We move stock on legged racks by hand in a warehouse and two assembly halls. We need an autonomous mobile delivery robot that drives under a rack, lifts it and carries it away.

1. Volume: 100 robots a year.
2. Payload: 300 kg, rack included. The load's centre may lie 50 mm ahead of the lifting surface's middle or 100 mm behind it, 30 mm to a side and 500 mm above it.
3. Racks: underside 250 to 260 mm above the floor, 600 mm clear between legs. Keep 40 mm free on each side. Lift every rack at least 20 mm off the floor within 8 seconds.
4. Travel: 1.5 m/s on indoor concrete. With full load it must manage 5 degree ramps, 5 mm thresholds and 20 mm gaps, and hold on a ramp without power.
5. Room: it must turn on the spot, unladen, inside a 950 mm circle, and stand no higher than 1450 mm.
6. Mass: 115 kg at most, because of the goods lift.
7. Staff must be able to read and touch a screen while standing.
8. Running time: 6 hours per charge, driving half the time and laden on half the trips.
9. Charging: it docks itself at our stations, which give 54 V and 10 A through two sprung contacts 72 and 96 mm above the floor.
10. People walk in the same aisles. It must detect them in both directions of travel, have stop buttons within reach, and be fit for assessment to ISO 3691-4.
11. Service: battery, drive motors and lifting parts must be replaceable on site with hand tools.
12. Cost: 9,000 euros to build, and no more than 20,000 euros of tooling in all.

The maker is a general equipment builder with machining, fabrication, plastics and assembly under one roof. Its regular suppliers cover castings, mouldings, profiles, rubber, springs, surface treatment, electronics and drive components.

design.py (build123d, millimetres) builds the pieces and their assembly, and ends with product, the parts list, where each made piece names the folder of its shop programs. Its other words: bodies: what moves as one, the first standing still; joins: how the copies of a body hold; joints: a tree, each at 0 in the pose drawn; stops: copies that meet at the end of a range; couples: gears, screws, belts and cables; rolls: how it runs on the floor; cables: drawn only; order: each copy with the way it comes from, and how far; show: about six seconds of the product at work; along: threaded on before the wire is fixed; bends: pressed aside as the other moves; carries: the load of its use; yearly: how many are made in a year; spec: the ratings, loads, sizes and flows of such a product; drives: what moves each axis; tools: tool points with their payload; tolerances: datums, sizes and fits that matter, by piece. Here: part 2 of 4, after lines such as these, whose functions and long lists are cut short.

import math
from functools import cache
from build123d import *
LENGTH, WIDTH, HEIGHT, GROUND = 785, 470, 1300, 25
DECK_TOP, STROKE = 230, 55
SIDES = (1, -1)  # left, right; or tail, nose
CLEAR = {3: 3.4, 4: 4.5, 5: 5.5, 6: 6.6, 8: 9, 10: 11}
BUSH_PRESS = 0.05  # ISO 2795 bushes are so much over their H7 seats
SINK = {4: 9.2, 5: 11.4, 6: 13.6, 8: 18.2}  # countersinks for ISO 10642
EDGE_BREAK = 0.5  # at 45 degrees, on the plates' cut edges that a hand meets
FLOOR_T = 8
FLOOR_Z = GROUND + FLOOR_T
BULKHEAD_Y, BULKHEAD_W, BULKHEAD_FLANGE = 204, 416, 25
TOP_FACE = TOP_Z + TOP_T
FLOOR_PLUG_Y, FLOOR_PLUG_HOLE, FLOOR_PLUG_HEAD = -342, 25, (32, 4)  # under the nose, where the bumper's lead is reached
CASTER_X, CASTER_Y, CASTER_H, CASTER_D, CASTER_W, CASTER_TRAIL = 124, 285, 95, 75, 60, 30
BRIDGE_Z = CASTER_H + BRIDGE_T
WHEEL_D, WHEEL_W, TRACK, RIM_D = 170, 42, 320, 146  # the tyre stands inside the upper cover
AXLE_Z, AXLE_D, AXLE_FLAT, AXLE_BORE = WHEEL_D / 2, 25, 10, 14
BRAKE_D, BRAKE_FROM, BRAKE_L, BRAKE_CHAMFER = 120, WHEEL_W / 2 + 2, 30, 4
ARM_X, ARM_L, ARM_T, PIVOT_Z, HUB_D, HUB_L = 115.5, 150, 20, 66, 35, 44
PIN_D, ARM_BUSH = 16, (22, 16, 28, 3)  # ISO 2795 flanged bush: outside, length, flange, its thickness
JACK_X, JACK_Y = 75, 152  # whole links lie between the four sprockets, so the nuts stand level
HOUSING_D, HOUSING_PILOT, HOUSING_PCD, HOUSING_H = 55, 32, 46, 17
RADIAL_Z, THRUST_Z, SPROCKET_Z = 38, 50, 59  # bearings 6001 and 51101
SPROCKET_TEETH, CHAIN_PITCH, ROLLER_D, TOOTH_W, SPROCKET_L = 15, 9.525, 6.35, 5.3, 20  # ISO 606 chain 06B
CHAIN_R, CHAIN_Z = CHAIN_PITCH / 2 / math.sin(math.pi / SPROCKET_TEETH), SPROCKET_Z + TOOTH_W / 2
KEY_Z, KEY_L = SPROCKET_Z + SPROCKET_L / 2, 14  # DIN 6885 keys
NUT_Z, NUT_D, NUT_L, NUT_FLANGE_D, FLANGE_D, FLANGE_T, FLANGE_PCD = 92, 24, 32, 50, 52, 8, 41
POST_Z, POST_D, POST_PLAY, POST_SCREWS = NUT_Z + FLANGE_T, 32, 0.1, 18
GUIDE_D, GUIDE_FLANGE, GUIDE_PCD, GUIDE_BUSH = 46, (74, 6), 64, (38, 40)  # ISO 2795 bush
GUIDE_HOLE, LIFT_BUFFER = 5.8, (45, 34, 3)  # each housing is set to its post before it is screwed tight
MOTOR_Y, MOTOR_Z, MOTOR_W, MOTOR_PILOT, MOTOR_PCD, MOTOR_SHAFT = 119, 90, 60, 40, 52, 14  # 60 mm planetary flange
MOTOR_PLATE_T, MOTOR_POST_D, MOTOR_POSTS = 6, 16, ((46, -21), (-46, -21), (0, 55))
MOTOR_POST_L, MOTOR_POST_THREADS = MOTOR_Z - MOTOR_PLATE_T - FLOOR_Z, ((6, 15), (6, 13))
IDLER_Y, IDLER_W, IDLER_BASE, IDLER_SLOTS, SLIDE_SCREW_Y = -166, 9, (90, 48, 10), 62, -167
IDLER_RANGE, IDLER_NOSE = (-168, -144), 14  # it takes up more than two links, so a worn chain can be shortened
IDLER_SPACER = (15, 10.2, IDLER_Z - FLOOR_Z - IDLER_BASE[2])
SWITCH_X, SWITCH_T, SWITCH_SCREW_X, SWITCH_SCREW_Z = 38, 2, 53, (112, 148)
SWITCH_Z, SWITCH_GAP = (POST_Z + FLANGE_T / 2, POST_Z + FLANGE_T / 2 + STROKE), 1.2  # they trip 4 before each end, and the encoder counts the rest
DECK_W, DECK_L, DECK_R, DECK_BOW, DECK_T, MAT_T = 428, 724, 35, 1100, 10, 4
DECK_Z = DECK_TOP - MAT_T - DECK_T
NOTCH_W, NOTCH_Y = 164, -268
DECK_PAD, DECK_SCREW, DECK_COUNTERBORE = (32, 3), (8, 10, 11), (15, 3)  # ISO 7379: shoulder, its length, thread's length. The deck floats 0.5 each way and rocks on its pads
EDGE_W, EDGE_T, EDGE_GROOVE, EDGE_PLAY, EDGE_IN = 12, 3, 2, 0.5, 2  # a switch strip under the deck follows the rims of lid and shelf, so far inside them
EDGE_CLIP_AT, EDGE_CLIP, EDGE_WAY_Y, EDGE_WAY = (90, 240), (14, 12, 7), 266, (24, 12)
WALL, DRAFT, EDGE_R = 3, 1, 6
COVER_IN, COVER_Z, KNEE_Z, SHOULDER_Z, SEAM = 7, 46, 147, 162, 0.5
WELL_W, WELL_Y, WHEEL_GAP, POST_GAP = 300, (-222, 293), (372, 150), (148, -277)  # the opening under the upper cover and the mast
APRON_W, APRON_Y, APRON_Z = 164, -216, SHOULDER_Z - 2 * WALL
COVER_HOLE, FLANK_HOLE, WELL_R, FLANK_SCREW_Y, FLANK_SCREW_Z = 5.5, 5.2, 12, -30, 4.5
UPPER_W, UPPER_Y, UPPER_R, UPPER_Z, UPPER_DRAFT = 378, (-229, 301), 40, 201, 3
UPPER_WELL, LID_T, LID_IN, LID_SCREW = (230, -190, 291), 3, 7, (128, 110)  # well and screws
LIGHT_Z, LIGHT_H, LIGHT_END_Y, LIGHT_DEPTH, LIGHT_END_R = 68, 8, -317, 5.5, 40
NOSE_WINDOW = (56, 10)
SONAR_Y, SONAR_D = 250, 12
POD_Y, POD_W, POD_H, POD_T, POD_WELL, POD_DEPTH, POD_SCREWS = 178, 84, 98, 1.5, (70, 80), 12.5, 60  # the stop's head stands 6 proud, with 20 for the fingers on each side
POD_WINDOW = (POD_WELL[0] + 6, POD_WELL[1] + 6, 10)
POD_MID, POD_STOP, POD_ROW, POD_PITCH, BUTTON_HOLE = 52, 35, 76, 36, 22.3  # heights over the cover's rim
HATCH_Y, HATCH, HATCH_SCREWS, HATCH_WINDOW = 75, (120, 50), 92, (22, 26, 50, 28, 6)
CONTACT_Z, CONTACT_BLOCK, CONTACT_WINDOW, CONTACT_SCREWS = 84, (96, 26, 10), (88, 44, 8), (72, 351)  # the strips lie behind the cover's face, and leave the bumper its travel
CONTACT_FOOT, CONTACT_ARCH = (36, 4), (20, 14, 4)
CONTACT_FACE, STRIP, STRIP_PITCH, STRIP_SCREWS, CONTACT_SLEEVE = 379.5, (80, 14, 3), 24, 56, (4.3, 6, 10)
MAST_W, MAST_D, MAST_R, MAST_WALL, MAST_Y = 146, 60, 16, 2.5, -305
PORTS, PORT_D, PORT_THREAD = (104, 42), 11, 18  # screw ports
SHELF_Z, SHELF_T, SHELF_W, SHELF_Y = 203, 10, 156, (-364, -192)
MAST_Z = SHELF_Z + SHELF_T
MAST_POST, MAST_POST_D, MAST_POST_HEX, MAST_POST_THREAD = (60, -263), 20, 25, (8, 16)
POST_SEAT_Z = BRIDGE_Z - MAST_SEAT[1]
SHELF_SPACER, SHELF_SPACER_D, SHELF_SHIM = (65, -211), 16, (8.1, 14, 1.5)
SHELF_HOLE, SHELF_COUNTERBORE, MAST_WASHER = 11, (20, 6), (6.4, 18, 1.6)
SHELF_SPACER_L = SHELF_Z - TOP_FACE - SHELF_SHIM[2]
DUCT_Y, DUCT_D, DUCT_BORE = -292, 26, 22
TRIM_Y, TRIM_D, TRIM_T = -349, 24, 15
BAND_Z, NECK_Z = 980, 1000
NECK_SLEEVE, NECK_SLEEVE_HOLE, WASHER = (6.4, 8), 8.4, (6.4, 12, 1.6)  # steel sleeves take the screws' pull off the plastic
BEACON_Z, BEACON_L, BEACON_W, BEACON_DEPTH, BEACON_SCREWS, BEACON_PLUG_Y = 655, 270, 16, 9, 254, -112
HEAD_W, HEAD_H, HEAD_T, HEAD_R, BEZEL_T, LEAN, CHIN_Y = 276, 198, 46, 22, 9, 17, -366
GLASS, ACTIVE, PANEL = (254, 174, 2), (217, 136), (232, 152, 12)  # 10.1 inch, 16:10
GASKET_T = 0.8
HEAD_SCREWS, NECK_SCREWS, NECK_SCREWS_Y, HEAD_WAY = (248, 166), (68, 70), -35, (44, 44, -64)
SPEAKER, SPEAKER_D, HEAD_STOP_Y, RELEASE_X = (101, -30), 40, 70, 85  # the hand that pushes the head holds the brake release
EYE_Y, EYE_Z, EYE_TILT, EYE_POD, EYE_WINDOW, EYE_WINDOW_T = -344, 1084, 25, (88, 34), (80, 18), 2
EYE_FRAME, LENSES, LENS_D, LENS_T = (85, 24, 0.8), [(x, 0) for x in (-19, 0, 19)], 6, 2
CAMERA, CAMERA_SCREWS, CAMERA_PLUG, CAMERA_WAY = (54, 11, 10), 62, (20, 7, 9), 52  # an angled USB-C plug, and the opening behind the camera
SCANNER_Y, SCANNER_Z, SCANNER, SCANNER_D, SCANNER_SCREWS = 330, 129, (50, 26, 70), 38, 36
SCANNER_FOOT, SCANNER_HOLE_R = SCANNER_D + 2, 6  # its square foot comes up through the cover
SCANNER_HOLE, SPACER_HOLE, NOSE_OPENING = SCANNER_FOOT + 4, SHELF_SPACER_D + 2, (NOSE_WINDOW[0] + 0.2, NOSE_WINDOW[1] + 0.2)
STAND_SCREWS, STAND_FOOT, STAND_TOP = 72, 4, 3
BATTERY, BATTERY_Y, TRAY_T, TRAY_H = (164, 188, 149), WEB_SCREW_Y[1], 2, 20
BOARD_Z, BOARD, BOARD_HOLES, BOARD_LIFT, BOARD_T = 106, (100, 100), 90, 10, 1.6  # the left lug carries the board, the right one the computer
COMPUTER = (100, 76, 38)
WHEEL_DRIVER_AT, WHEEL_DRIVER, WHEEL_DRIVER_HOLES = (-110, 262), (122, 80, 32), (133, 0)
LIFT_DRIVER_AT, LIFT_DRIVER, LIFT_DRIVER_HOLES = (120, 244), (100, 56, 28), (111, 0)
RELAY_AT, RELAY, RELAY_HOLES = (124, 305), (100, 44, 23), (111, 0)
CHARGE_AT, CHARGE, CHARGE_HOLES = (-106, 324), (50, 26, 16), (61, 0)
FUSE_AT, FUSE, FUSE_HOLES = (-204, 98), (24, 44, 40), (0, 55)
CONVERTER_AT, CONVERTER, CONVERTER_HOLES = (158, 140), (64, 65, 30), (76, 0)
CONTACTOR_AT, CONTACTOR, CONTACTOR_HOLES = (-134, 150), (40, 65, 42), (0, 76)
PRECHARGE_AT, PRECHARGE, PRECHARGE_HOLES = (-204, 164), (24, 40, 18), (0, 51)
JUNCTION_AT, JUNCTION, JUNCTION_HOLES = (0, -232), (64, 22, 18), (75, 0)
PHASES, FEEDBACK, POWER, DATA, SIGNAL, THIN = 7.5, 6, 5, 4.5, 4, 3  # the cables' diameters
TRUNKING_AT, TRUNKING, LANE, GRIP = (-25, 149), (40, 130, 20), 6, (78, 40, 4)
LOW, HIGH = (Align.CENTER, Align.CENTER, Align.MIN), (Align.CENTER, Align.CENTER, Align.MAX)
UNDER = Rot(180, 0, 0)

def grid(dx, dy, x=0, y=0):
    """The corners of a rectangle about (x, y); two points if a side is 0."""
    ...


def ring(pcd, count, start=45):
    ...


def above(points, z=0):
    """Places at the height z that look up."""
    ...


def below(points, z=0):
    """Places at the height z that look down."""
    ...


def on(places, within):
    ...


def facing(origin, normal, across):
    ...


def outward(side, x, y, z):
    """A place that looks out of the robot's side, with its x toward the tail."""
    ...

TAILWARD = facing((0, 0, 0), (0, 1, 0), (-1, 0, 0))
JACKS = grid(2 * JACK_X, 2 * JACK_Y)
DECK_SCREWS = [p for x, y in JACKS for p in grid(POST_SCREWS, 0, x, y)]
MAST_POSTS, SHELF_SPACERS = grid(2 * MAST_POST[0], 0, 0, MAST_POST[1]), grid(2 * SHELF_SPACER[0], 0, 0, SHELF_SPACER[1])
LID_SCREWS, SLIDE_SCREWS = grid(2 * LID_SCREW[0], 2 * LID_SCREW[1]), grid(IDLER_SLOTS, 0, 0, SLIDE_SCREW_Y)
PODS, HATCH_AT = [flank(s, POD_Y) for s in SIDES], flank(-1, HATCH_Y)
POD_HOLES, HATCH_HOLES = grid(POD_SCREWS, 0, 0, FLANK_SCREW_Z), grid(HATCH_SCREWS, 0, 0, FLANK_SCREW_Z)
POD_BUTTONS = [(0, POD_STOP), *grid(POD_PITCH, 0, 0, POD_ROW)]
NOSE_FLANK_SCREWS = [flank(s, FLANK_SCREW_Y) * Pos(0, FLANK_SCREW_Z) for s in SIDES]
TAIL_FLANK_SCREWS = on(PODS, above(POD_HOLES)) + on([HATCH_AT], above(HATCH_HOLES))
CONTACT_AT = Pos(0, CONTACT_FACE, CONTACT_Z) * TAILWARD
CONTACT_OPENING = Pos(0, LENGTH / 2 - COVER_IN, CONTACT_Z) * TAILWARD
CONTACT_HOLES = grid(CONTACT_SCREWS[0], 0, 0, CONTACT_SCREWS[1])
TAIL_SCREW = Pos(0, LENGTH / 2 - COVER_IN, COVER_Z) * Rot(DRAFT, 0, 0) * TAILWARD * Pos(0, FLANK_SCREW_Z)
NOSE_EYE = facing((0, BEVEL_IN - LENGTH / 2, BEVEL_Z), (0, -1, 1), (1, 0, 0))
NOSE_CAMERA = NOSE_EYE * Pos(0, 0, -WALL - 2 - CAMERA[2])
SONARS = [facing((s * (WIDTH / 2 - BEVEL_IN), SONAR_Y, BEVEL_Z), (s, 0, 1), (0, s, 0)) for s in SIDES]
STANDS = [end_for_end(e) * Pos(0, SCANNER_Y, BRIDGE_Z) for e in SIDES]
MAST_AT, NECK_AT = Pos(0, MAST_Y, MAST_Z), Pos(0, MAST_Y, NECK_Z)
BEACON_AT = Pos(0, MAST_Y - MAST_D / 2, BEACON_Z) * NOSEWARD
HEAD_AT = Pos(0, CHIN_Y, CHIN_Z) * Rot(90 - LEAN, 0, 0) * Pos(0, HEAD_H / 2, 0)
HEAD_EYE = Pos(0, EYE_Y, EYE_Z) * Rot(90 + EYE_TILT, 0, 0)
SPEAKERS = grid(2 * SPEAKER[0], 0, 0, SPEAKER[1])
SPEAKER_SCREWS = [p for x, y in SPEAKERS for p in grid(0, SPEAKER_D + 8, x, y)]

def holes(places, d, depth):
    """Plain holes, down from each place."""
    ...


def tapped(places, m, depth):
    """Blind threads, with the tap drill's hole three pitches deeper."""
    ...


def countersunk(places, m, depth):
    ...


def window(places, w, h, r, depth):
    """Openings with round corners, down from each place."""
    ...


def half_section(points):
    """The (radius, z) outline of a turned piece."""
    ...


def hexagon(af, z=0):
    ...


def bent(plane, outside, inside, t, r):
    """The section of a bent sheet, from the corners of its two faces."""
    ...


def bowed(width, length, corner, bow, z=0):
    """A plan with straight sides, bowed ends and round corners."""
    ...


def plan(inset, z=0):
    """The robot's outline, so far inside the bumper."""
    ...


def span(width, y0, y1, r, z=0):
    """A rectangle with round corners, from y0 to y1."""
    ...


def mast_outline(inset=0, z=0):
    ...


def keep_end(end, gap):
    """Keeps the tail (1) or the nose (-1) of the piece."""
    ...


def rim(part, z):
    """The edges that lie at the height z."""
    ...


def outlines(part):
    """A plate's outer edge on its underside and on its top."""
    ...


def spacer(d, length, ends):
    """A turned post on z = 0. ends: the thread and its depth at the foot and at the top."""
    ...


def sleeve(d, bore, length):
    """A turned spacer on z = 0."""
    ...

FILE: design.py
@cache
def make_bearing_housing():
    """It stands on z = 0. The 6001 is pressed in from below (28 N7), and the 51101 goes in from above."""
    pilot, r, seat, top = HOUSING_PILOT / 2, HOUSING_D / 2, RADIAL_Z + 8 - FLOOR_Z, THRUST_Z + 7 - FLOOR_Z
    with BuildPart() as p:
        revolve(half_section([(14.5, -3), (pilot - 0.5, -3), (pilot, -2.5), (pilot, 0), (r, 0), (r, HOUSING_H - 1), (r - 1, HOUSING_H), (17, HOUSING_H), (17, top - 0.5), (16.5, top),
                              (13.6, top), (13.1, top - 0.5), (13.1, THRUST_Z - FLOOR_Z), (10, THRUST_Z - FLOOR_Z), (10, seat), (13.99, seat), (13.99, -2.5)]), Axis.Z)
        holes(below(ring(HOUSING_PCD, 4)), 5, HOUSING_H)
    return p.part


GUIDE_ENDS = (POST_Z + FLANGE_T + STROKE + LIFT_BUFFER[2] - TOP_FACE, DECK_Z - LIFT_BUFFER[2] - TOP_FACE)


@cache
def make_guide_housing():
    """Its flange lies on z = 0. A buffer on its top stops the deck, and one under its foot the post's flange."""
    (low, high), r, f, t, b = GUIDE_ENDS, GUIDE_D / 2, GUIDE_FLANGE[0] / 2, GUIDE_FLANGE[1], GUIDE_BUSH[0] / 2
    seat = high - GUIDE_BUSH[1]
    with BuildPart() as p:
        revolve(half_section([(17, low), (r - 0.8, low), (r, low + 0.8), (r, 0), (f, 0), (f, t - 0.5), (f - 0.5, t), (r, t), (r, high - 0.5), (r - 0.5, high),
                              (b + 0.5, high), (b, high - 0.5), (b, seat), (17, seat)]), Axis.Z)
        holes(above(ring(GUIDE_PCD, 4), t), GUIDE_HOLE, t)
    return p.part


@cache
def make_lift_buffer():
    d, bore, t = LIFT_BUFFER
    with BuildPart() as p:
        with BuildSketch():
            Circle(d / 2)
            Circle(bore / 2, mode=Mode.SUBTRACT)
        extrude(amount=t)
    return p.part


@cache
def make_motor_plate():
    (x, y0), (_, y1) = MOTOR_POSTS[0], MOTOR_POSTS[2]
    with BuildPart() as p:
        with BuildSketch() as s:
            Polygon((-x - 11, y0 - 11), (x + 11, y0 - 11), (x + 11, y0 + 12), (32, 20), (32, 32), (12, y1 + 11), (-12, y1 + 11), (-32, 32), (-32, 20), (-x - 11, y0 + 12), align=None)
            fillet(s.vertices(), 6)
            Circle(MOTOR_PILOT / 2 + 0.15, mode=Mode.SUBTRACT)
        extrude(amount=MOTOR_PLATE_T)
        holes(above(MOTOR_POSTS, MOTOR_PLATE_T), CLEAR[6], MOTOR_PLATE_T)
        holes(above(ring(MOTOR_PCD, 4), MOTOR_PLATE_T), CLEAR[5], MOTOR_PLATE_T)
    return p.part


@cache
def make_motor_post():
    return spacer(MOTOR_POST_D, MOTOR_POST_L, MOTOR_POST_THREADS)


@cache
def make_idler_slide():
    """Its slots let the idler, at its origin, be pushed into the chain."""
    slack, taut = IDLER_RANGE
    with BuildPart() as p:
        with BuildSketch():
            with Locations((0, IDLER_NOSE - IDLER_BASE[1] / 2)):
                RectangleRounded(*IDLER_BASE[:2], 5)
            with Locations(*grid(IDLER_SLOTS, 0, 0, SLIDE_SCREW_Y - (slack + taut) / 2)):
                SlotCenterToCenter(taut - slack, 7.4, rotation=90, mode=Mode.SUBTRACT)
        extrude(amount=IDLER_BASE[2])
        holes([Pos(0, 0, IDLER_BASE[2])], 10, IDLER_BASE[2])
    return p.part


@cache
def make_idler_spacer():
    return sleeve(*IDLER_SPACER)


@cache
def make_switch_bracket():
    """Its foot lies on y = 0, and its origin is level with the lower switch."""
    t, reach, foot = SWITCH_T, BULKHEAD_Y - JACK_Y, SWITCH_SCREW_X - SWITCH_X
    with BuildPart() as p:
        extrude(bent(Plane.XY.offset(-10), [(foot + 8, 0), (0, 0), (0, reach + 12)], [(foot + 8, t), (t, t), (t, reach + 12)], t, t), STROKE + 20)
        holes([Pos(foot, t, z - SWITCH_Z[0]) * TAILWARD for z in SWITCH_SCREW_Z], CLEAR[4], t)
        window([facing((t, reach, z - SWITCH_Z[0]), (1, 0, 0), (0, 0, 1)) for z in SWITCH_Z], 13, 8.4, 4.2, t)
    return p.part


def deck_outline(inset):
    with BuildSketch() as s:
        add(bowed(DECK_W - 2 * inset, DECK_L - 2 * inset, DECK_R - inset, DECK_BOW - inset))
        add(span(NOTCH_W + 2 * inset, -LENGTH, NOTCH_Y + inset, 18 + inset), mode=Mode.SUBTRACT)
        fillet(s.vertices().group_by(Axis.Y)[0], 8 - inset)
    return s.sketch


def edge_outline(inset):
    """The outline of what the deck closes on, lid and mast's shelf, so far inside the switch strip's outer side."""
    lid, shelf = LID_IN + EDGE_IN + inset, EDGE_IN + inset
    with BuildSketch() as s:
        add(span(UPPER_W - 2 * lid, UPPER_Y[0] + lid, UPPER_Y[1] - lid, UPPER_R - lid))
        add(span(SHELF_W - 2 * shelf, NOTCH_Y + 2 + shelf, 0, 18 - shelf))
        fillet(s.vertices().filter_by(lambda v: abs(abs(v.X) + shelf - SHELF_W / 2) + abs(v.Y - UPPER_Y[0] - lid) < 0.01), 4 + inset)
    return s.sketch


@cache
def deck_blank():
    with BuildPart() as p:
        extrude(deck_outline(0), DECK_T)
    return p.part


@cache
def make_deck_plate():
    with BuildPart() as p:
        add(deck_blank())
        chamfer(outlines(p).edges(), EDGE_BREAK)
        extrude(edge_outline(-EDGE_PLAY) - edge_outline(EDGE_W + EDGE_PLAY), EDGE_GROOVE, mode=Mode.SUBTRACT)
        holes(above(DECK_SCREWS, DECK_T), CLEAR[8], DECK_T)
        holes(above(DECK_SCREWS, DECK_T), *DECK_COUNTERBORE)
    return p.part


@cache
def make_deck_mat():
    with BuildPart() as p:
        extrude(deck_outline(1.5), MAT_T)
        holes(above(DECK_SCREWS, MAT_T), DECK_COUNTERBORE[0], MAT_T)  # the screws stay in reach
    return p.part


@cache
def make_deck_pad():
    with BuildPart() as p:
        with BuildSketch():
            Circle(DECK_PAD[0] / 2)
            with GridLocations(POST_SCREWS, 0, 2, 1):
                Circle(DECK_SCREW[0] / 2 + 0.15, mode=Mode.SUBTRACT)
        extrude(amount=DECK_PAD[1])
    return p.part


# ================================================================ covers
@cache
def lower_skin(wall):
    """The body's outside, or with a wall the room in it."""
    knee, top = KNEE_Z - wall * math.tan(math.radians((45 - DRAFT) / 2)), SHOULDER_Z - wall
    with BuildPart() as p:
        extrude(plan(COVER_IN + wall, COVER_Z), knee - COVER_Z, taper=DRAFT)
        extrude(p.faces().sort_by(Axis.Z)[-1], top - knee, taper=45)
        fillet(rim(p, knee) + rim(p, top), EDGE_R - wall)
    return p.part


def well_outline():
    """It runs out round the mast's posts and to both scanners, so that each cover slides off lengthwise while deck and mast stay on."""
    with BuildSketch() as s:
        add(span(WELL_W, *WELL_Y, WELL_R))
        RectangleRounded(*WHEEL_GAP, WELL_R)
        add(span(*POST_GAP, 0, WELL_R))
        RectangleRounded(SCANNER_HOLE, 2 * SCANNER_Y + SCANNER_HOLE, SCANNER_HOLE_R)
    return s.sketch


def lower_cover(end):
    with BuildPart() as p:
        add(lower_skin(0))
        add(lower_skin(WALL), mode=Mode.SUBTRACT)
        extrude(Pos(0, 0, SHOULDER_Z) * well_outline(), -2 * WALL, mode=Mode.SUBTRACT)
        keep_end(end, SEAM)
    return p.part


def light_slot(z, shrink=0):
    """The plan of the nose light's slot: LIGHT_DEPTH into the cover, running out in an arc on each flank."""
    depth = COVER_IN + LIGHT_DEPTH - shrink
    with BuildSketch(Plane.XY.offset(z)) as s:
        with Locations((0, LIGHT_END_Y)):
            Rectangle(2 * WIDTH, LENGTH, align=(Align.CENTER, Align.MAX))
        with Locations(*grid(WIDTH - 2 * depth + 2 * LIGHT_END_R, 0, 0, LIGHT_END_Y)):
            Circle(LIGHT_END_R)
        add(plan(depth), mode=Mode.SUBTRACT)
    return s.sketch


@cache
def make_nose_cover():
    with BuildPart() as p:
        add(lower_cover(-1))
        extrude(light_slot(LIGHT_Z), LIGHT_H / 2 + 0.05, both=True, mode=Mode.SUBTRACT)
        window([NOSE_EYE * Pos(0, 0, 1)], *NOSE_OPENING, NOSE_WINDOW[1], WALL + 2)
        holes(on(NOSE_FLANK_SCREWS, [Pos(0, 0, 1)]), FLANK_HOLE, WALL + 2)
    return p.part


@cache
def make_mast_apron():
    """It lies on the posts' steps, closes the gap round them, and carries the nose cover's edge."""
    with BuildPart() as p:
        extrude(span(APRON_W, -SCANNER_Y, APRON_Y, 6), WALL)
        holes(above(MAST_POSTS, WALL), MAST_POST_D + 0.8, WALL)
        holes([Pos(0, DUCT_Y, WALL)], DUCT_D + 2, WALL)
        window([Pos(0, -SCANNER_Y, WALL)], SCANNER_HOLE, SCANNER_HOLE, SCANNER_HOLE_R, WALL)
    return p.part


@cache
def make_tail_cover():
    x, y, *opening = HATCH_WINDOW
    with BuildPart() as p:
        add(lower_cover(1))
        window(on(PODS, [Pos(0, POD_MID, 1)]), *POD_WINDOW, WALL + 2)
        window([HATCH_AT * Pos(-x, y, 1)], *opening, WALL + 2)
        window([CONTACT_OPENING], *CONTACT_WINDOW, 12)
        holes(on([*TAIL_FLANK_SCREWS, TAIL_SCREW], [Pos(0, 0, 1)]), FLANK_HOLE, WALL + 2)
        holes(on(SONARS, [Pos(0, 0, 1)]), SONAR_D + 0.2, WALL + 2)
    return p.part


@cache
def upper_skin(wall):
    """It stands on z = 0."""
    h = UPPER_Z - SHOULDER_Z - SEAM - wall
    with BuildPart() as p:
        extrude(span(UPPER_W - 2 * wall, UPPER_Y[0] + wall, UPPER_Y[1] - wall, UPPER_R - wall), h, taper=UPPER_DRAFT)
        fillet(rim(p, h), EDGE_R - wall)
    return p.part


@cache
def make_upper_cover():
    h = UPPER_Z - SHOULDER_Z - SEAM
    with BuildPart() as p:
        add(upper_skin(0))
        add(upper_skin(WALL), mode=Mode.SUBTRACT)
        extrude(span(*UPPER_WELL, WELL_R, h), -WALL, mode=Mode.SUBTRACT)
        holes(above(LID_SCREWS, h), COVER_HOLE, WALL)
        holes(above(SHELF_SPACERS, h), SPACER_HOLE, WALL)
    return p.part


@cache
def make_top_lid():
    """It lifts off past the mast's shelf, and opens the bay of battery and lift."""
    with BuildPart() as p:
        extrude(span(UPPER_W - 2 * LID_IN, UPPER_Y[0] + LID_IN, UPPER_Y[1] - LID_IN, UPPER_R - LID_IN), LID_T)
        holes(above(JACKS, LID_T), GUIDE_D + 2, LID_T)
        extrude(span(SHELF_W + 4, SHELF_Y[0], SHELF_Y[1] + 2, 16), LID_T, mode=Mode.SUBTRACT)
        holes(above(LID_SCREWS, LID_T), COVER_HOLE, LID_T)
        window([Pos(EDGE_CLIP_AT[0], EDGE_WAY_Y, LID_T) * Rot(0, 0, 90)], *EDGE_WAY, EDGE_WAY[1], LID_T)  # the switch strip's lead and its plug
    return p.part


@cache
def make_nose_diffuser():
    """A band of opal acrylic that fills the light's slot; its middle plane is z = 0."""
    with BuildPart() as p:
        with BuildSketch():
            add(light_slot(0, 0.2))
            add(plan(COVER_IN - 0.5), mode=Mode.INTERSECT)
            with Locations((0, LIGHT_END_Y + 14)):
                Rectangle(WIDTH, LENGTH, align=(Align.CENTER, Align.MIN), mode=Mode.SUBTRACT)
        extrude(amount=LIGHT_H / 2, both=True)
    return p.part


def pane(w, h, r, t):
    """A camera's window, with a seat for a cover glass before each lens; its outer face is z = 0."""
    with BuildPart() as p:
        with BuildSketch():
            SlotOverall(w, h) if 2 * r >= h else RectangleRounded(w, h, r)
        extrude(amount=-t)
        holes(above(LENSES), LENS_D + 0.2, t)
    return p.part


@cache
def make_nose_window():
    return pane(*NOSE_WINDOW, NOSE_WINDOW[1], WALL)


@cache
def make_fuse_hatch():
    """It lies on the cover, with its lower edge on y = 0."""
    with BuildPart() as p:
        with BuildSketch() as s:
            Rectangle(*HATCH, align=(Align.CENTER, Align.MIN))
            fillet(s.vertices().group_by(Axis.Y)[-1], 12)
        extrude(amount=WALL)
        holes(above(HATCH_HOLES, WALL), CLEAR[4], WALL)
    return p.part


@cache
def make_button_pod():
    """A shallow dish that keeps three buttons inside the robot's width; its flange lies on z = 0."""
    w, h = POD_WELL
    with BuildPart() as p:
        with BuildSketch() as s:
            Rectangle(POD_W, POD_H, align=(Align.CENTER, Align.MIN))
            fillet(s.vertices().group_by(Axis.Y)[-1], 12)
        extrude(amount=POD_T)
        extrude(span(w + 5, POD_MID - h / 2 - 2.5, POD_MID + h / 2 + 2.5, 10), -POD_DEPTH - WALL)
        window([Pos(0, POD_MID, POD_T)], w, h, 7.5, POD_DEPTH + POD_T)
        holes(above(POD_BUTTONS, -POD_DEPTH), BUTTON_HOLE, WALL)
        holes(above(POD_HOLES, POD_T), CLEAR[4], POD_T)
    return p.part


@cache
def make_contact_block():
    """Its face is z = 0. It stands on the floor plate, and leans over the rail to shut the cover's opening from behind."""
    (w, top, t), (reach, foot), floor = CONTACT_BLOCK, CONTACT_FOOT, FLOOR_Z - CONTACT_Z
    with BuildPart() as p:
        with BuildSketch(Plane.YZ):
            Polygon((top, 0), (-top, 0), (-top - 2, -5), (floor, -5), (floor, -reach), (floor + foot, -reach), (floor + foot, -2 * t), (6 - top, -t), (top, -t), align=None)
        extrude(amount=w / 2, both=True)
        window([Pos(0, floor)], CONTACT_ARCH[0], 2 * CONTACT_ARCH[1], CONTACT_ARCH[2], reach)  # the bumper's lead
        holes(on([CONTACT_AT.inverse()], above(CONTACT_HOLES, FLOOR_Z + foot)), CLEAR[4], foot)
        holes(above(grid(STRIP_SCREWS, STRIP_PITCH)), CONTACT_SLEEVE[1] + 0.4, t)
    return p.part


@cache
def make_contact_strip():
    with BuildPart() as p:
        with BuildSketch():
            SlotOverall(*STRIP[:2])
        extrude(amount=STRIP[2])
        countersunk(above(grid(STRIP_SCREWS, 0), STRIP[2]), 4, STRIP[2])
    return p.part


def scanner_stand(cradle):
    """It stands on z = 0 under the scanner's axis, and +y points out of the robot."""
    h, w = SCANNER_Z - BRIDGE_Z, SCANNER[0]
    with BuildPart() as p:
        extrude(span(STAND_SCREWS + 16, -w / 2, 10, 4), STAND_FOOT)
        Box(w + 6, w, h, align=LOW)
        Box(w - 2, w, h - STAND_TOP, align=LOW, mode=Mode.SUBTRACT)
        holes(above(grid(STAND_SCREWS, 0, 0, -STAND_FOOT), STAND_FOOT), CLEAR[4], STAND_FOOT)
        holes(above(grid(SCANNER_SCREWS, SCANNER_SCREWS), h), CLEAR[3], STAND_TOP)
        if cradle:
            seat = STANDS[1].inverse() * NOSE_CAMERA
            with Locations(*on([seat], above(grid(CAMERA_SCREWS, 0)))):
                Box(CAMERA_SCREWS - CAMERA_WAY, CAMERA[1], 7, align=HIGH)
            with Locations(*[(s * (w / 2 + 3), w / 2, h - 12) for s in SIDES]):
                Box(4, 18, 24, align=LOW)
            with Locations(seat):
                Box(2 * w, 40, 20, align=LOW, mode=Mode.SUBTRACT)
            holes(on([seat], above(grid(CAMERA_SCREWS, 0))), 1.7, 7)
    return p.part


@cache
def make_front_scanner_stand():
    return scanner_stand(True)


@cache
def make_rear_scanner_stand():
    return scanner_stand(False)


# ================================================================ mast and head
@cache
def make_mast_post():
    """A spanner takes its hexagon, and the apron rests on its step."""
    r, step, h = MAST_POST_D / 2, APRON_Z - POST_SEAT_Z, SHELF_Z - POST_SEAT_Z
    with BuildPart() as p:
        extrude(hexagon(MAST_POST_HEX), step)
        revolve(half_section([(0, step), (r, step), (r, h - 0.5), (r - 0.5, h), (0, h)]), Axis.Z)
        tapped([UNDER, Pos(0, 0, h)], *MAST_POST_THREAD)
    return p.part


@cache
def make_shelf_spacer():
    return sleeve(SHELF_SPACER_D, CLEAR[8], SHELF_SPACER_L)


@cache
def shelf_blank():
    with BuildPart() as p:
        extrude(span(SHELF_W, *SHELF_Y, 14), SHELF_T)
        countersunk(above(MAST_POSTS, SHELF_T), 8, SHELF_T)
        holes(above(SHELF_SPACERS, SHELF_T), SHELF_HOLE, SHELF_T)
        holes(above(grid(*PORTS, 0, MAST_Y), SHELF_T), CLEAR[6], SHELF_T)
        holes([Pos(0, DUCT_Y, SHELF_T)], DUCT_D + 0.4, SHELF_T)
    return p.part


@cache
def make_mast_shelf():
    with BuildPart() as p:
        add(shelf_blank())
        chamfer(outlines(p).edges(), EDGE_BREAK)
        holes(above(SHELF_SPACERS, SHELF_T), *SHELF_COUNTERBORE)
    return p.part


@cache
def make_cable_duct():
    """It hangs through the shelf, behind the scanner, by the flange on z = 0."""
    r, b, low = DUCT_D / 2, DUCT_BORE / 2, APRON_Z - 2 - MAST_Z
    with BuildPart() as p:
        revolve(half_section([(b, low), (r - 0.8, low), (r, low + 0.8), (r, 0), (r + 1, 0), (r + 1, 3), (b, 3)]), Axis.Z)
    return p.part


@cache
def make_mast_trim():
    """It carries the deck's edge on across the mast's foot."""
    with BuildPart() as p:
        extrude(span(SHELF_W - 2, -TRIM_D / 2, TRIM_D / 2, 10), TRIM_T)
    return p.part


def mast_section():
    with BuildSketch() as room:
        add(mast_outline(MAST_WALL))
        with Locations(*grid(*PORTS)):
            Circle(PORT_D / 2, mode=Mode.SUBTRACT)
        with Locations(*grid(PORTS[0], PORTS[1] + 10)):
            Rectangle(PORT_D, 10, mode=Mode.SUBTRACT)
    with BuildSketch() as s:
        add(mast_outline())
        add(room.sketch, mode=Mode.SUBTRACT)
        with Locations(*grid(*PORTS)):
            Circle(2.5, mode=Mode.SUBTRACT)
    return s.sketch

@cache
def make_mast():
    h = BAND_Z - MAST_Z
    with BuildPart() as p:
        extrude(mast_section(), h)
        holes(below(grid(*PORTS)) + above(grid(*PORTS), h), 6, PORT_THREAD)
        window([MAST_AT.inverse() * BEACON_AT * Rot(0, 0, 90)], BEACON_L - 2, BEACON_W - 1, BEACON_W, MAST_WALL)
    return p.part


@cache
def make_mast_diffuser():
    """Its lip lies on the mast's face, z = 0, and the light board on its back."""
    with BuildPart() as p:
        with BuildSketch():
            SlotOverall(BEACON_L, BEACON_W + 1, rotation=90)
        extrude(amount=1.2)
        with BuildSketch():
            SlotOverall(BEACON_L - 2.4, BEACON_W - 1.4, rotation=90)
        extrude(amount=-BEACON_DEPTH)
        window([Pos(0, 0, -BEACON_DEPTH) * UNDER], BEACON_W - 4.4, BEACON_SCREWS - 8, 3, BEACON_DEPTH - 0.5)
        holes(below(grid(0, BEACON_SCREWS), -BEACON_DEPTH), 1.7, 7)
    return p.part


@cache
def make_light_board():
    with BuildPart() as p:
        with BuildSketch():
            SlotOverall(BEACON_L - 4, BEACON_W - 2, rotation=90)
        extrude(amount=BOARD_T)
        holes(above(grid(0, BEACON_SCREWS), BOARD_T), 2.7, BOARD_T)
    return p.part


@cache
def make_mast_band():
    """The collar between mast and neck; a tongue goes into the mast, and a rim into the neck."""
    h = NECK_Z - BAND_Z
    with BuildPart() as p:
        extrude(mast_outline(), h)
        extrude(span(PORTS[0] - PORT_D - 1, MAST_WALL + 0.3 - MAST_D / 2, MAST_D / 2 - MAST_WALL - 0.3, 4), -5)
        extrude(span(PORTS[0] - 20.6, -22.7, 22.7, 6, h), 4)
        window([Pos(0, 0, h + 4)], GRIP[0] + 0.6, GRIP[1] + 0.6, 4, GRIP[2])
        window([Pos(0, 0, h)], GRIP[0] - 6, GRIP[1] - 6, 4, h + 5)
        window(above(grid(PORTS[0] + 6, 0), h), 22, 24, 5, h)
        holes(above(grid(*PORTS), h), NECK_SLEEVE_HOLE, h)
    return p.part


@cache
def make_cable_grip():
    """The head's three leads are pressed into its slits, and hang by it instead of by their plugs"""
    with BuildPart() as p:
        with BuildSketch():
            RectangleRounded(*GRIP[:2], 4)
            for x, y, d in ((-LANE, DUCT_Y - MAST_Y, DATA), (LANE, DUCT_Y - MAST_Y, SIGNAL), (0, 0, THIN)):
                with Locations((x, y)):
                    Circle(d / 2 - 0.15, mode=Mode.SUBTRACT)
                    Rectangle(0.8, GRIP[1], align=(Align.CENTER, Align.MIN if y else Align.MAX), mode=Mode.SUBTRACT)
        extrude(amount=GRIP[2])
    return p.part


@cache
def head_skin(wall=0):
    """The head's outside, with its face on z = 0; or with a wall the room in it."""
    with BuildPart() as p:
        extrude(span(HEAD_W - 2 * wall, wall - HEAD_H / 2, HEAD_H / 2 - wall, HEAD_R - wall), wall - HEAD_T)
        fillet(rim(p, wall - HEAD_T), 8 - wall)
    return p.part


NECK_H, NECK_FLOOR, NECK_ROOM = 236, 6, 200  # above its room it is solid
NECK_ACCESS, NECK_NOTCH_Z = 14.4, 190  # a bit socket reaches the screws while the head is off; from this height the rear ways open square into the head's rest


@cache
def make_neck():
    """It carries on the mast's section, holds the camera, and rises behind the head as its rest."""
    head, eye = NECK_AT.inverse() * HEAD_AT, NECK_AT.inverse() * HEAD_EYE
    with BuildPart() as room:
        extrude(mast_outline(WALL, NECK_FLOOR), NECK_ROOM)
        with Locations(head * Pos(0, 0, -HEAD_T - 7)):
            Box(HEAD_W, HEAD_H + 2 * WALL, 2 * HEAD_T, align=LOW, mode=Mode.SUBTRACT)
    with BuildPart() as p:
        extrude(mast_outline(), NECK_H)
        add(room.part, mode=Mode.SUBTRACT)
        extrude(eye * span(EYE_POD[0], 14 - EYE_POD[1], 14, 4), -CAMERA[2] - 10)
        add(head * head_skin(), mode=Mode.SUBTRACT)
        with Locations(head * Pos(0, 0, -10)):
            Box(HEAD_W, HEAD_H, HEAD_T, align=LOW, mode=Mode.SUBTRACT)
        window([eye], *EYE_FRAME[:2], 3, EYE_FRAME[2])
        window([eye], EYE_WINDOW[0] + 0.4, EYE_WINDOW[1] + 0.4, 2, EYE_WINDOW_T)
        window([eye], EYE_WINDOW[0] - 3, CAMERA[1] + 1, 1, CAMERA[2] + 3)
        holes(on([eye], above(grid(CAMERA_SCREWS, 0))), 1.7, CAMERA[2] + 10)
        window([eye], CAMERA_WAY, CAMERA[1] + 1, 1, CAMERA[2] + 32)
        window([UNDER], PORTS[0] - 20, 46, 6, NECK_FLOOR)
        holes(below(grid(*PORTS)), NECK_SLEEVE_HOLE, NECK_FLOOR)
        holes(above(grid(*PORTS), NECK_H), NECK_ACCESS, NECK_H - NECK_FLOOR)
        with Locations(*above(grid(PORTS[0], 0, 0, PORTS[1] / 2), NECK_NOTCH_Z)):
            Box(NECK_ACCESS, PORTS[1] / 2, NECK_H, align=(Align.CENTER, Align.MAX, Align.MIN), mode=Mode.SUBTRACT)
        window([head * Pos(0, HEAD_WAY[2], -HEAD_T)], *HEAD_WAY[:2], 6, 8)
        holes(on([head], above(grid(*NECK_SCREWS, 0, NECK_SCREWS_Y), -HEAD_T)), 5, 10)
    return p.part


@cache
def make_neck_window():
    return pane(*EYE_WINDOW, 2, EYE_WINDOW_T)


@cache
def make_head_shell():
    floor = WALL - HEAD_T
    with BuildPart() as p:
        add(head_skin())
        add(head_skin(WALL), mode=Mode.SUBTRACT)
        split(bisect_by=Plane.XY.offset(-BEZEL_T), keep=Keep.BOTTOM)
        with Locations(*above(grid(*HEAD_SCREWS), -BEZEL_T - 3)):
            Cylinder(6, HEAD_T - BEZEL_T - 4.5, align=HIGH)
        extrude(span(120, -90, 52, 8, floor), WALL)  # a pad where the neck holds it
        with Locations(*above(SPEAKER_SCREWS, floor)):
            Cylinder(3, 5, align=LOW)
        holes(below(grid(*HEAD_SCREWS), -HEAD_T), 8.8, HEAD_T - BEZEL_T - 7)
        holes(below(grid(*HEAD_SCREWS), -HEAD_T), 5.4, HEAD_T)
        holes(above(SPEAKER_SCREWS, floor + 5), 1.7, 6)
        holes(above(grid(*NECK_SCREWS, 0, NECK_SCREWS_Y), floor + WALL), CLEAR[4], 2 * WALL)
        holes([Pos(x, HEAD_STOP_Y, floor) for x in (0, RELEASE_X)], BUTTON_HOLE, WALL)
        window([Pos(0, HEAD_WAY[2], floor + WALL)], *HEAD_WAY[:2], 6, 2 * WALL)
        window([Pos(x, y + 6 * k, floor) for x, y in SPEAKERS for k in range(-2, 3)], 28, 2.5, 2, WALL)  # grilles
    return p.part


@cache
def make_head_bezel():
    with BuildPart() as p:
        extrude(span(HEAD_W, -HEAD_H / 2, HEAD_H / 2, HEAD_R), -BEZEL_T)
        fillet(rim(p, 0), 4)
        extrude(span(HEAD_W - 2 * WALL - 0.6, WALL + 0.3 - HEAD_H / 2, HEAD_H / 2 - WALL - 0.3, HEAD_R - WALL - 0.3, -BEZEL_T), -2.5)
        window([Pos(0, 0, -BEZEL_T - 3) * UNDER], HEAD_W - 11, HEAD_H - 11, HEAD_R - 5.5, BEZEL_T - 2)
        with Locations(*above(grid(*HEAD_SCREWS), -5)):
            Cylinder(5, BEZEL_T - 2, align=HIGH)
        window([Pos()], GLASS[0] + 1, GLASS[1] + 1, 12.5, GLASS[2] + GASKET_T)
        window([Pos()], PANEL[0] + 2, PANEL[1] + 2, 2, BEZEL_T)
        holes(below(grid(*HEAD_SCREWS), -BEZEL_T - 3), 5, 7.5)
    return p.part


@cache
def make_screen_gasket():
    """Foam tape, sticky on both faces, between glass and bezel"""
    with BuildPart() as p:
        extrude(span(GLASS[0] - 1, 0.5 - GLASS[1] / 2, GLASS[1] / 2 - 0.5, 11.5), -GASKET_T)
        window([Pos()], PANEL[0] + 3, PANEL[1] + 3, 2, GASKET_T)
    return p.part


@cache
def make_control_board():
    with BuildPart() as p:
        with BuildSketch():
            RectangleRounded(*BOARD, 3)
        extrude(amount=BOARD_T)
        holes(above(grid(BOARD_HOLES, BOARD_HOLES), BOARD_T), 3.2, BOARD_T)
    return p.part


# ================================================================ standard parts
KEY_AF = {3: 2.5, 4: 3, 5: 4, 6: 5, 8: 6, 10: 8}


def shank(m, length):
    return [(0, -length), (m / 2 - 0.5, -length), (m / 2, 0.5 - length)]


@cache
def cap_screw(m, length):
    """ISO 4762."""
    r = {3: 5.5, 4: 7, 5: 8.5, 6: 10, 8: 13, 10: 16}[m] / 2
    with BuildPart() as p:
        revolve(half_section([*shank(m, length), (m / 2, 0), (r, 0), (r, 0.9 * m), (r - 0.1 * m, m), (0, m)]), Axis.Z)
        extrude(hexagon(KEY_AF[m], m), -0.55 * m, mode=Mode.SUBTRACT)
    return p.part


@cache
def button_screw(m, length):
    """ISO 7380."""
    r, h, af = {4: (3.8, 2.2, 2.5), 6: (5.25, 3.3, 4), 8: (7, 4.4, 5)}[m]
    with BuildPart() as p:
        revolve(half_section([*shank(m, length), (m / 2, 0), (r, 0), (r, 0.15 * h), (0.9 * r, 0.4 * h), (0.7 * r, 0.75 * h), (0.45 * r, h), (0, h)]), Axis.Z)
        extrude(hexagon(af, h), -0.6 * h, mode=Mode.SUBTRACT)
    return p.part


@cache
def sunk_screw(m, length):
    """ISO 10642."""
    with BuildPart() as p:
        revolve(half_section([*shank(m, length), (m / 2, -0.62 * m), (1.12 * m, 0), (0, 0)]), Axis.Z)
        extrude(hexagon({4: 2.5, 5: 3, 6: 4, 8: 5}[m]), -0.4 * m, mode=Mode.SUBTRACT)
    return p.part


def sunk(places, m):
    """Where countersunk screws come to rest, a little under the face."""
    return on(places, [Pos(0, 0, 1.12 * m - SINK[m] / 2)])


@cache
def set_screw(m, length):
    """ISO 4026."""
    with BuildPart() as p:
        revolve(half_section([*shank(m, length), (m / 2, 0), (0, 0)]), Axis.Z)
        extrude(hexagon(m / 2), -0.6 * m, mode=Mode.SUBTRACT)
    return p.part


@cache
def make_deck_screw():
    """ISO 7379; its shoulder stands on z = 0."""
    d, length, tip = DECK_SCREW
    with BuildPart() as p:
        revolve(half_section([*shank(6, tip), (3, 0), (d / 2, 0), (d / 2, length), (6.5, length), (6.5, length + 5), (6, length + 5.5), (0, length + 5.5)]), Axis.Z)
        extrude(hexagon(4, length + 5.5), -3.3, mode=Mode.SUBTRACT)
    return p.part


@cache
def tapping_screw():
    with BuildPart() as p:
        revolve(half_section([(0, -6.5), (0.2, -6.5), (1.1, -4.74), (1.1, 0), (2.1, 0), (2.1, 1.06), (1.4, 1.83), (0, 1.83)]), Axis.Z)
    return p.part


@cache
def nut(m, af, h, collar=0):
    with BuildPart() as p:
        extrude(hexagon(af), h)
        if collar:
            Cylinder(0.46 * af, h + collar, align=LOW)
        holes([UNDER], m, h + collar)
    return p.part


@cache
def tube(bore, d, length):
    with BuildPart() as p:
        Cylinder(d / 2, length, align=LOW)
        holes([UNDER], bore, length)
    return p.part


@cache
def make_insert():
    with BuildPart() as p:
        Cylinder(2.5, 6, align=HIGH)
        holes([Pos()], 4, 6)
    return p.part


@cache
def standoff(m, af, length):
    """Hexagon pillar with a stud below and a thread above."""
    with BuildPart() as p:
        extrude(hexagon(af), length)
        Cylinder(m / 2, 6, align=HIGH)
        holes([Pos(0, 0, length)], m, length - 3)
    return p.part


@cache
def buffer(d, h, m):
    """Rubber buffer on z = 0, with a stud below."""
    with BuildPart() as p:
        Cylinder(d / 2, h, align=LOW)
        Cylinder(m / 2, 6, align=HIGH)
    return p.part


@cache
def make_floor_plug():
    """Its head hangs under z = 0, and its bead snaps over the plate."""
    (d, h), r = FLOOR_PLUG_HEAD, FLOOR_PLUG_HOLE / 2 - 0.1
    with BuildPart() as p:
        revolve(half_section([(0, -h), (d / 2, -h), (d / 2, 0), (r, 0), (r, FLOOR_T), (r + 0.5, FLOOR_T + 0.3), (r - 0.3, FLOOR_T + 2.5), (r - 1.2, FLOOR_T + 2.5), (r - 1.2, 0), (0, 0)]), Axis.Z)
        fillet(rim(p, -h), h - 1)
    return p.part


@cache
def key(w):
    """DIN 6885 A, on z = 0."""
    with BuildPart() as p:
        with BuildSketch():
            SlotOverall(KEY_L, w)
        extrude(amount=w)
    return p.part


@cache
def make_arm_bush():
    d, length, flange, t = ARM_BUSH
    with BuildPart() as p:
        Cylinder((d + BUSH_PRESS) / 2, length - t, align=HIGH)
        Cylinder(flange / 2, t, align=LOW)
        holes([Pos(0, 0, t)], PIN_D, length)
    return p.part


@cache
def make_thrust_race():
    """51101: the housing washer with its balls in their cage."""
    with BuildPart() as p:
        Cylinder(13, 2.7, align=LOW)
        Cylinder(12, 5.4, align=LOW)
        with Locations(*above(ring(19, 11), 4.2)):
            Cylinder(2, 2, align=LOW)
        holes([UNDER], 13, 9)
    return p.part


# ================================================================ bought units
@cache
def make_hub_stator():
    """Hub motor, fixed part: the axle with its flat, and the wound stack of 27 teeth. +z points out of the robot."""
    inner, r, b, end = ARM_X + ARM_T - TRACK / 2, AXLE_D / 2, AXLE_BORE / 2, BRAKE_FROM + BRAKE_L
    with BuildPart() as p:
        revolve(half_section([(b, inner - ARM_T), (r, inner - ARM_T), (r, inner), (r + 2.5, inner), (r + 2.5, inner + 2), (r, inner + 2), (r, -3), (42, -3), (42, -16), (48, -16), (48, 16), (42, 16), (42, 3),
                              (r, 3), (r, end), (0, end), (0, inner - ARM_T + 4), (b, inner - ARM_T + 4)]), Axis.Z)
        with PolarLocations(55, 27):
            Box(16, 9, 32)
        with Locations((AXLE_FLAT, 0, inner)):
            Box(AXLE_D, AXLE_D, ARM_T, align=(Align.MIN, Align.CENTER, Align.MAX), mode=Mode.SUBTRACT)
    return p.part


@cache
def make_hub_rotor():
    """Hub motor, turning part: the drum with 30 magnets, and both side plates with their bearing seats."""
    r, w = RIM_D / 2, WHEEL_W / 2
    with BuildPart() as p:
        revolve(half_section([(13, -w - 1), (30, -w - 1), (32, -w), (r, -w), (r, w), (24, w), (24, 36), (13, 36), (13, 33), (18.5, 33), (18.5, w - 3), (r - 6, w - 3),
                              (r - 6, 3 - w), (24, 3 - w), (24, -12), (18.5, -12), (18.5, 2 - w), (13, 2 - w)]), Axis.Z)
        with PolarLocations(r - 7.2, 30):
            Box(3.4, 11, 32)
    return p.part


@cache
def make_hub_brake():
    """Its can is keyed on the axle's outer end, and its disc rides on the rotor's boss"""
    r, b, end = BRAKE_D / 2, AXLE_D / 2, BRAKE_FROM + BRAKE_L
    with BuildPart() as p:
        revolve(half_section([(24.5, BRAKE_FROM), (r, BRAKE_FROM), (r, end - BRAKE_CHAMFER), (r - BRAKE_CHAMFER, end), (b, end), (b, 37), (24.5, 37)]), Axis.Z)
    return p.part


@cache
def make_drive_tyre():
    with BuildPart() as p:
        Cylinder(WHEEL_D / 2, WHEEL_W)
        fillet(p.edges().filter_by(GeomType.CIRCLE), 5)
        Cylinder(RIM_D / 2, WHEEL_W, mode=Mode.SUBTRACT)
    return p.part


@cache
def caster_plate(size, pattern, crown):
    """Its top is z = 0. The ball race under it is as thick as it is."""
    w, h, t = size
    with BuildPart() as p:
        extrude(span(w, -h / 2, h / 2, 8), -t)
        Cylinder(30, 2 * t, align=HIGH)
        Cylinder(12, 2 * t + crown - 2, align=HIGH)
        holes(above(grid(*pattern)), CLEAR[8], t)
    return p.part


@cache
def caster_fork(height, d, trail, t, crown):
    """It swivels under a plate of the thickness t, and its leg runs between the twin wheels."""
    top, axle = -2 * t - 0.1, d / 2 - height
    neck = top - crown + 1
    with BuildPart() as p:
        with Locations((0, 0, top)):
            Cylinder(31, crown, align=HIGH)
        with BuildSketch(Plane.YZ):
            Polygon((-26, neck), (trail - 11, axle - 11), (trail + 13, axle - 11), (trail + 13, axle + 6), (28, neck), align=None)
        extrude(amount=6, both=True)
        holes([Pos()], 24.1, crown - 2 - top)
        holes([outward(1, 6, trail, axle)], 10.1, 12)
    return p.part


@cache
def caster_wheels(d):
    """Twin wheels on their axle, which is z."""
    r, w = d / 2, CASTER_W / 2
    half = [(0, w - 2), (8, w - 2), (8, w - 5), (r - 10, w - 5), (r - 9, w), (r - 2, w), (r, w - 2), (r, 9), (r - 2, 7), (9, 7), (9, 6.1), (5, 6.1)]
    with BuildPart() as p:
        revolve(half_section(half + [(u, -z) for u, z in half[::-1]]), Axis.Z)
    return p.part


def sprocket_teeth():
    with BuildSketch() as s:
        Circle(CHAIN_R + 1.8)
        with PolarLocations(CHAIN_R, SPROCKET_TEETH):
            Circle(ROLLER_D / 2 + 0.15, mode=Mode.SUBTRACT)
            Polygon((0.4, -3.2), (3, -4.4), (3, 4.4), (0.4, 3.2), align=None, mode=Mode.SUBTRACT)
    return s.sketch


@cache
def sprocket(bore, key_w, set_screw_hole=False):
    with BuildPart() as p:
        extrude(sprocket_teeth(), TOOTH_W)
        Cylinder(17, SPROCKET_L, align=LOW)
        holes([UNDER], bore, SPROCKET_L)
        Box(bore / 2 + key_w / 2, key_w, SPROCKET_L, align=(Align.MIN, Align.CENTER, Align.MIN), mode=Mode.SUBTRACT)
        if set_screw_hole:
            holes([Pos(0, 17, 14) * TAILWARD], 5, 17)
    return p.part


@cache
def make_idler_sprocket():
    with BuildPart() as p:
        extrude(sprocket_teeth(), TOOTH_W / 2, both=True)
        Cylinder(15, IDLER_W - 1)
        Cylinder(8.05, IDLER_W, mode=Mode.SUBTRACT)
    return p.part


# The chain's wheels, counterclockwise from above: x, y, and 1 inside the loop or -1 outside it.
CHAIN_WHEELS = [(JACK_X, -JACK_Y, 1), (JACK_X, JACK_Y, 1), (0, MOTOR_Y, -1), (-JACK_X, JACK_Y, 1), (-JACK_X, -JACK_Y, 1), (0, IDLER_Y, -1)]


def chain_runs():
    """The heading and the length of the straight run that leaves each wheel."""
    runs = []
    for (x, y, s), (u, v, t) in zip(CHAIN_WHEELS, CHAIN_WHEELS[1:] + CHAIN_WHEELS[:1]):
        d, across = math.hypot(u - x, v - y), (s - t) * CHAIN_R
        runs.append((math.atan2(v - y, u - x) + math.asin(across / d), math.sqrt(d * d - across**2)))
    return runs


def chain_line(out=0):
    """The pitch line, or a line so far outside it."""
    runs = chain_runs()
    spot = lambda wheel, a: (wheel[0] + (wheel[2] * CHAIN_R + out) * math.sin(a), wheel[1] - (wheel[2] * CHAIN_R + out) * math.cos(a))
    with BuildLine() as line:
        for k, wheel in enumerate(CHAIN_WHEELS):
            a, b = runs[k - 1][0], runs[k][0]
            ThreePointArc(spot(wheel, a), spot(wheel, a + wheel[2] * (wheel[2] * (b - a) % math.tau) / 2), spot(wheel, b))
            Line(spot(wheel, b), spot(CHAIN_WHEELS[(k + 1) % len(CHAIN_WHEELS)], b))
    return line.wire()


@cache
def rollers():
    line = chain_line()
    links = 2 * round(line.length / CHAIN_PITCH / 2)
    return [line.position_at(k / links) for k in range(links)]


def meshed(x, y, z):
    """A place on a sprocket's axis, turned so that a gap holds the roller amid its wrap."""
    held = [q for q in rollers() if abs(math.hypot(q.X - x, q.Y - y) - CHAIN_R) < 0.01]
    turns = [math.degrees(math.atan2(q.Y - y, q.X - x)) % (360 / SPROCKET_TEETH) for q in held]
    return Pos(x, y, z) * Rot(0, 0, turns[len(turns) // 2])


@cache
def make_lift_chain():
    with BuildPart() as p:
        for s in SIDES:
            extrude(Pos(0, 0, s * 2.75) * (Face(chain_line(4.1)) - Face(chain_line(-4.1))), 2.4, dir=(0, 0, s))
        with Locations(*rollers()):
            Cylinder(ROLLER_D / 2, 7)
            Cylinder(1.65, 13.5)
    return p.part


PLUG, POLE = (10, 8, 7), (10, 10, 16)  # signals and 24 V; one pole of 45 A
PLUGS = {"plus": POLE, "minus": POLE, "phases": (24, 11, 16), "feedback": (22, 9, 10)}  # three poles of 32 A; 14 small ones


def plug_size(name):
    """By the last word of its socket's name."""
    return PLUGS.get(name.split()[-1], PLUG)


def plugs(sockets):
    """Keyed sockets with their plugs in them."""
    for name, place in sockets.items():
        w, d, h = plug_size(name)
        with Locations(place):
            Box(w, d, h, align=LOW)
            with Locations((0, d / 2, 0)):
                Box(w / 3, 2, h - 2, align=LOW)


def on_side(size, face, along, z):
    """A place on the side of a case that looks toward face, (x, y)."""
    (w, d), (i, j) = size[:2], face
    return facing((i * w / 2 + along * abs(j), j * d / 2 + along * abs(i), z), (i, j, 0), (-j, i, 0))


def on_top(size, places):
    return {name: Pos(x, y, size[2]) for name, (x, y) in places.items()}


# Sockets
MOTOR_PLUGS = {"phases": outward(1, MOTOR_W / 2, 109, 64), "feedback": outward(1, MOTOR_W / 2, 135, 64)}
WHEEL_DRIVER_PLUGS = ({name: on_side(WHEEL_DRIVER, (0, -1), x, z) for name, (x, z) in {"right phases": (-24, 26.5), "right feedback": (-24, 13), "battery": (-47, 20)}.items()}
                      | {name: on_side(WHEEL_DRIVER, (-1, 0), y, 18) for name, y in {"minus": -28, "plus": -14, "charge minus": 24}.items()}
                      | on_top(WHEEL_DRIVER, {"left phases": (-24, -26), "left feedback": (-24, -8), "bus plus": (-26, 12), "bus minus": (-8, 20), "brake supply": (14, -26), "encoders": (30, -17),
                                              "CAN": (30, 8), "stop": (48, 22)}))
LIFT_DRIVER_PLUGS = (on_top(LIFT_DRIVER, {"phases": (16, -16), "feedback": (16, 16), "plus": (-38, 0), "minus": (-20, 0), "CAN out": (-2, 0), "logic": (38, 0)})
                     | {name: on_side(LIFT_DRIVER, (1, 0), y, z) for name, (y, z) in {"converter minus": (-18, 20), "CAN in": (-18, 8), "stop": (18, 16)}.items()})
RELAY_PLUGS = on_top(RELAY, {name: (8 * k - 44, 20 * (k % 2) - 10) for k, name in enumerate(
    ("wheel driver", "rear scanner", "right stop", "contactor", "junction", "rear bumper", "board", "lift driver", "left stop", "reset", "encoders", "deck edge"))})
JUNCTION_PLUGS = on_top(JUNCTION, {"scanner": (-24, 0), "bumper": (-8, 0), "head stop": (8, 0), "relay": (24, 0)})
COMPUTER_PLUGS = {name: on_side(COMPUTER, (-1, 0), 22 * (k // 2 - 1), 14 + 16 * (k % 2))
                  for k, name in enumerate(("rear scanner", "display", "board", "head camera", "front scanner", "nose camera"))}
CONVERTER_PLUGS = on_top(CONVERTER, {"out": (-18, -18), "brake supply": (0, -18), "logic": (18, -18), "plus": (-18, 16), "minus": (0, 16)})
PRECHARGE_LEADS = {"precharge line": -11, "precharge load": 0, "precharge coil": 11}
PRECHARGE_PLUGS = {name: on_side(PRECHARGE, (1, 0), y, 9) for name, y in PRECHARGE_LEADS.items()}
CONTACTOR_PLUGS = (on_top(CONTACTOR, {"tap plus": (8, -20), "load plus": (-10, 2), "coil": (8, 22)})
                   | {name: on_side(CONTACTOR, (-1, 0), y, 20) for name, y in {"line plus": -18, "charge plus": 12}.items()}
                   | {name: on_side(CONTACTOR, (-1, 0), y + PRECHARGE_AT[1] - CONTACTOR_AT[1], 9) for name, y in PRECHARGE_LEADS.items()})
CHARGE_PLUGS = on_top(CHARGE, {"dock plus": (14, 0), "battery plus": (-14, 0)})
FUSE_PLUGS = on_top(FUSE, {"battery plus": (0, -12), "load plus": (0, 12)})
BATTERY_WELL, BATTERY_WELL_AT = (32, 35), on_side(BATTERY, (0, 1), -56, 100)  # a pocket, open at the top, in which a hand pulls the plugs
BATTERY_PLUGS = {name: BATTERY_WELL_AT * Pos(u, v, -BATTERY_WELL[1]) for name, (u, v) in {"plus": (7, -15), "minus": (-7, -15), "CAN": (-7, 15), "switch": (7, 15)}.items()}
SCANNER_PLUGS = {name: on_side((SCANNER[0],) * 2, (1, 0), -14, z) for name, z in {"Ethernet": 7, "fields": 19}.items()}
PANEL_BACK, SCREEN_BOX = GLASS[2] + PANEL[2], (110, 56, 16)
DISPLAY_PLUGS = {name: on_side(SCREEN_BOX, face, along, -PANEL_BACK - SCREEN_BOX[2] / 2) for name, face, along in (("Ethernet", (0, -1), -6), ("left speaker", (1, 0), -20), ("right speaker", (-1, 0), -20))}


@cache
def make_lift_motor():
    """Right-angle planetary gear motor; its flange is z = 0, and the motor lies toward +y."""
    w, axis = MOTOR_W, 50
    with BuildPart() as p:
        Cylinder(MOTOR_PILOT / 2, 3, align=HIGH)
        extrude(span(w, -w / 2, w / 2, 4), 14)
        Cylinder(w / 2 - 1, axis, align=LOW)
        with Locations((0, 0, axis)):
            Box(w, w, w - 4)
        with BuildSketch(Plane.XZ.offset(-w / 2)):
            with Locations((0, axis)):
                Circle(w / 2 - 3)
        extrude(amount=-16)
        with BuildSketch(Plane.XZ.offset(-w / 2 - 16)) as s:
            with Locations((0, axis)):
                Rectangle(w, w)
            chamfer(s.vertices(), 7)
        extrude(amount=-102)
        with Locations(Pos(0, w / 2 + 118, axis) * TAILWARD):
            Cylinder(26, 22, align=LOW)  # encoder
        plugs(MOTOR_PLUGS)
        holes([Pos(0, 0, -3) * UNDER], MOTOR_SHAFT + 0.1, 23)
        holes(below(ring(MOTOR_PCD, 4)), 5, 11)
    return p.part


@cache
def make_lift_motor_shaft():
    with BuildPart() as p:
        with Locations((0, 0, SPROCKET_Z - MOTOR_Z)):
            Cylinder(MOTOR_SHAFT / 2, MOTOR_Z - SPROCKET_Z + 19.9, align=LOW)
        window([facing((MOTOR_SHAFT / 2, 0, KEY_Z - MOTOR_Z), (1, 0, 0), (0, 0, 1))], KEY_L, 5, 2.5, 3)
    return p.part


@cache
def make_limit_switch():
    """M8 x 1 inductive switch; its nuts set the gap to the post's flange."""
    face = JACK_X - FLANGE_D / 2 - SWITCH_GAP - SWITCH_X - SWITCH_T
    with BuildPart() as p:
        with Locations((0, 0, face)):
            Cylinder(4, face + 16, align=HIGH)
    return p.part


def unit(size, pattern, sockets, fins=0, m=4):
    """A cased unit on z = 0, with a flange for its screws and its sockets."""
    w, d, h = size
    with BuildPart() as p:
        extrude(span(max(w, pattern[0] + 11), -max(d, pattern[1] + 11) / 2, max(d, pattern[1] + 11) / 2, 3), 3)
        extrude(span(w, -d / 2, d / 2, 3), h)
        if fins:
            with Locations(*[(0, d / 2, 7 + 5 * k) for k in range(fins)]):
                Box(w - 12, 6, 2.5, mode=Mode.SUBTRACT)
        plugs(sockets)
        holes(above(grid(*pattern), 3), CLEAR[m], 3)
    return p.part


@cache
def make_wheel_driver():
    return unit(WHEEL_DRIVER, WHEEL_DRIVER_HOLES, WHEEL_DRIVER_PLUGS, 4)


@cache
def make_lift_driver():
    return unit(LIFT_DRIVER, LIFT_DRIVER_HOLES, LIFT_DRIVER_PLUGS, 4)


@cache
def make_safety_relay():
    return unit(RELAY, RELAY_HOLES, RELAY_PLUGS)


@cache
def make_computer():
    return unit(COMPUTER, (BOARD_HOLES, BOARD_HOLES), COMPUTER_PLUGS, 5, 3)


@cache
def make_converter():
    return unit(CONVERTER, CONVERTER_HOLES, CONVERTER_PLUGS, 4)


@cache
def make_contactor():
    return unit(CONTACTOR, CONTACTOR_HOLES, CONTACTOR_PLUGS)


@cache
def make_precharge_module():
    return unit(PRECHARGE, PRECHARGE_HOLES, PRECHARGE_PLUGS)


@cache
def make_charge_module():
    return unit(CHARGE, CHARGE_HOLES, CHARGE_PLUGS)


@cache
def make_fuse_holder():
    return unit(FUSE, FUSE_HOLES, FUSE_PLUGS)


@cache
def make_stop_junction():
    return unit(JUNCTION, JUNCTION_HOLES, JUNCTION_PLUGS)
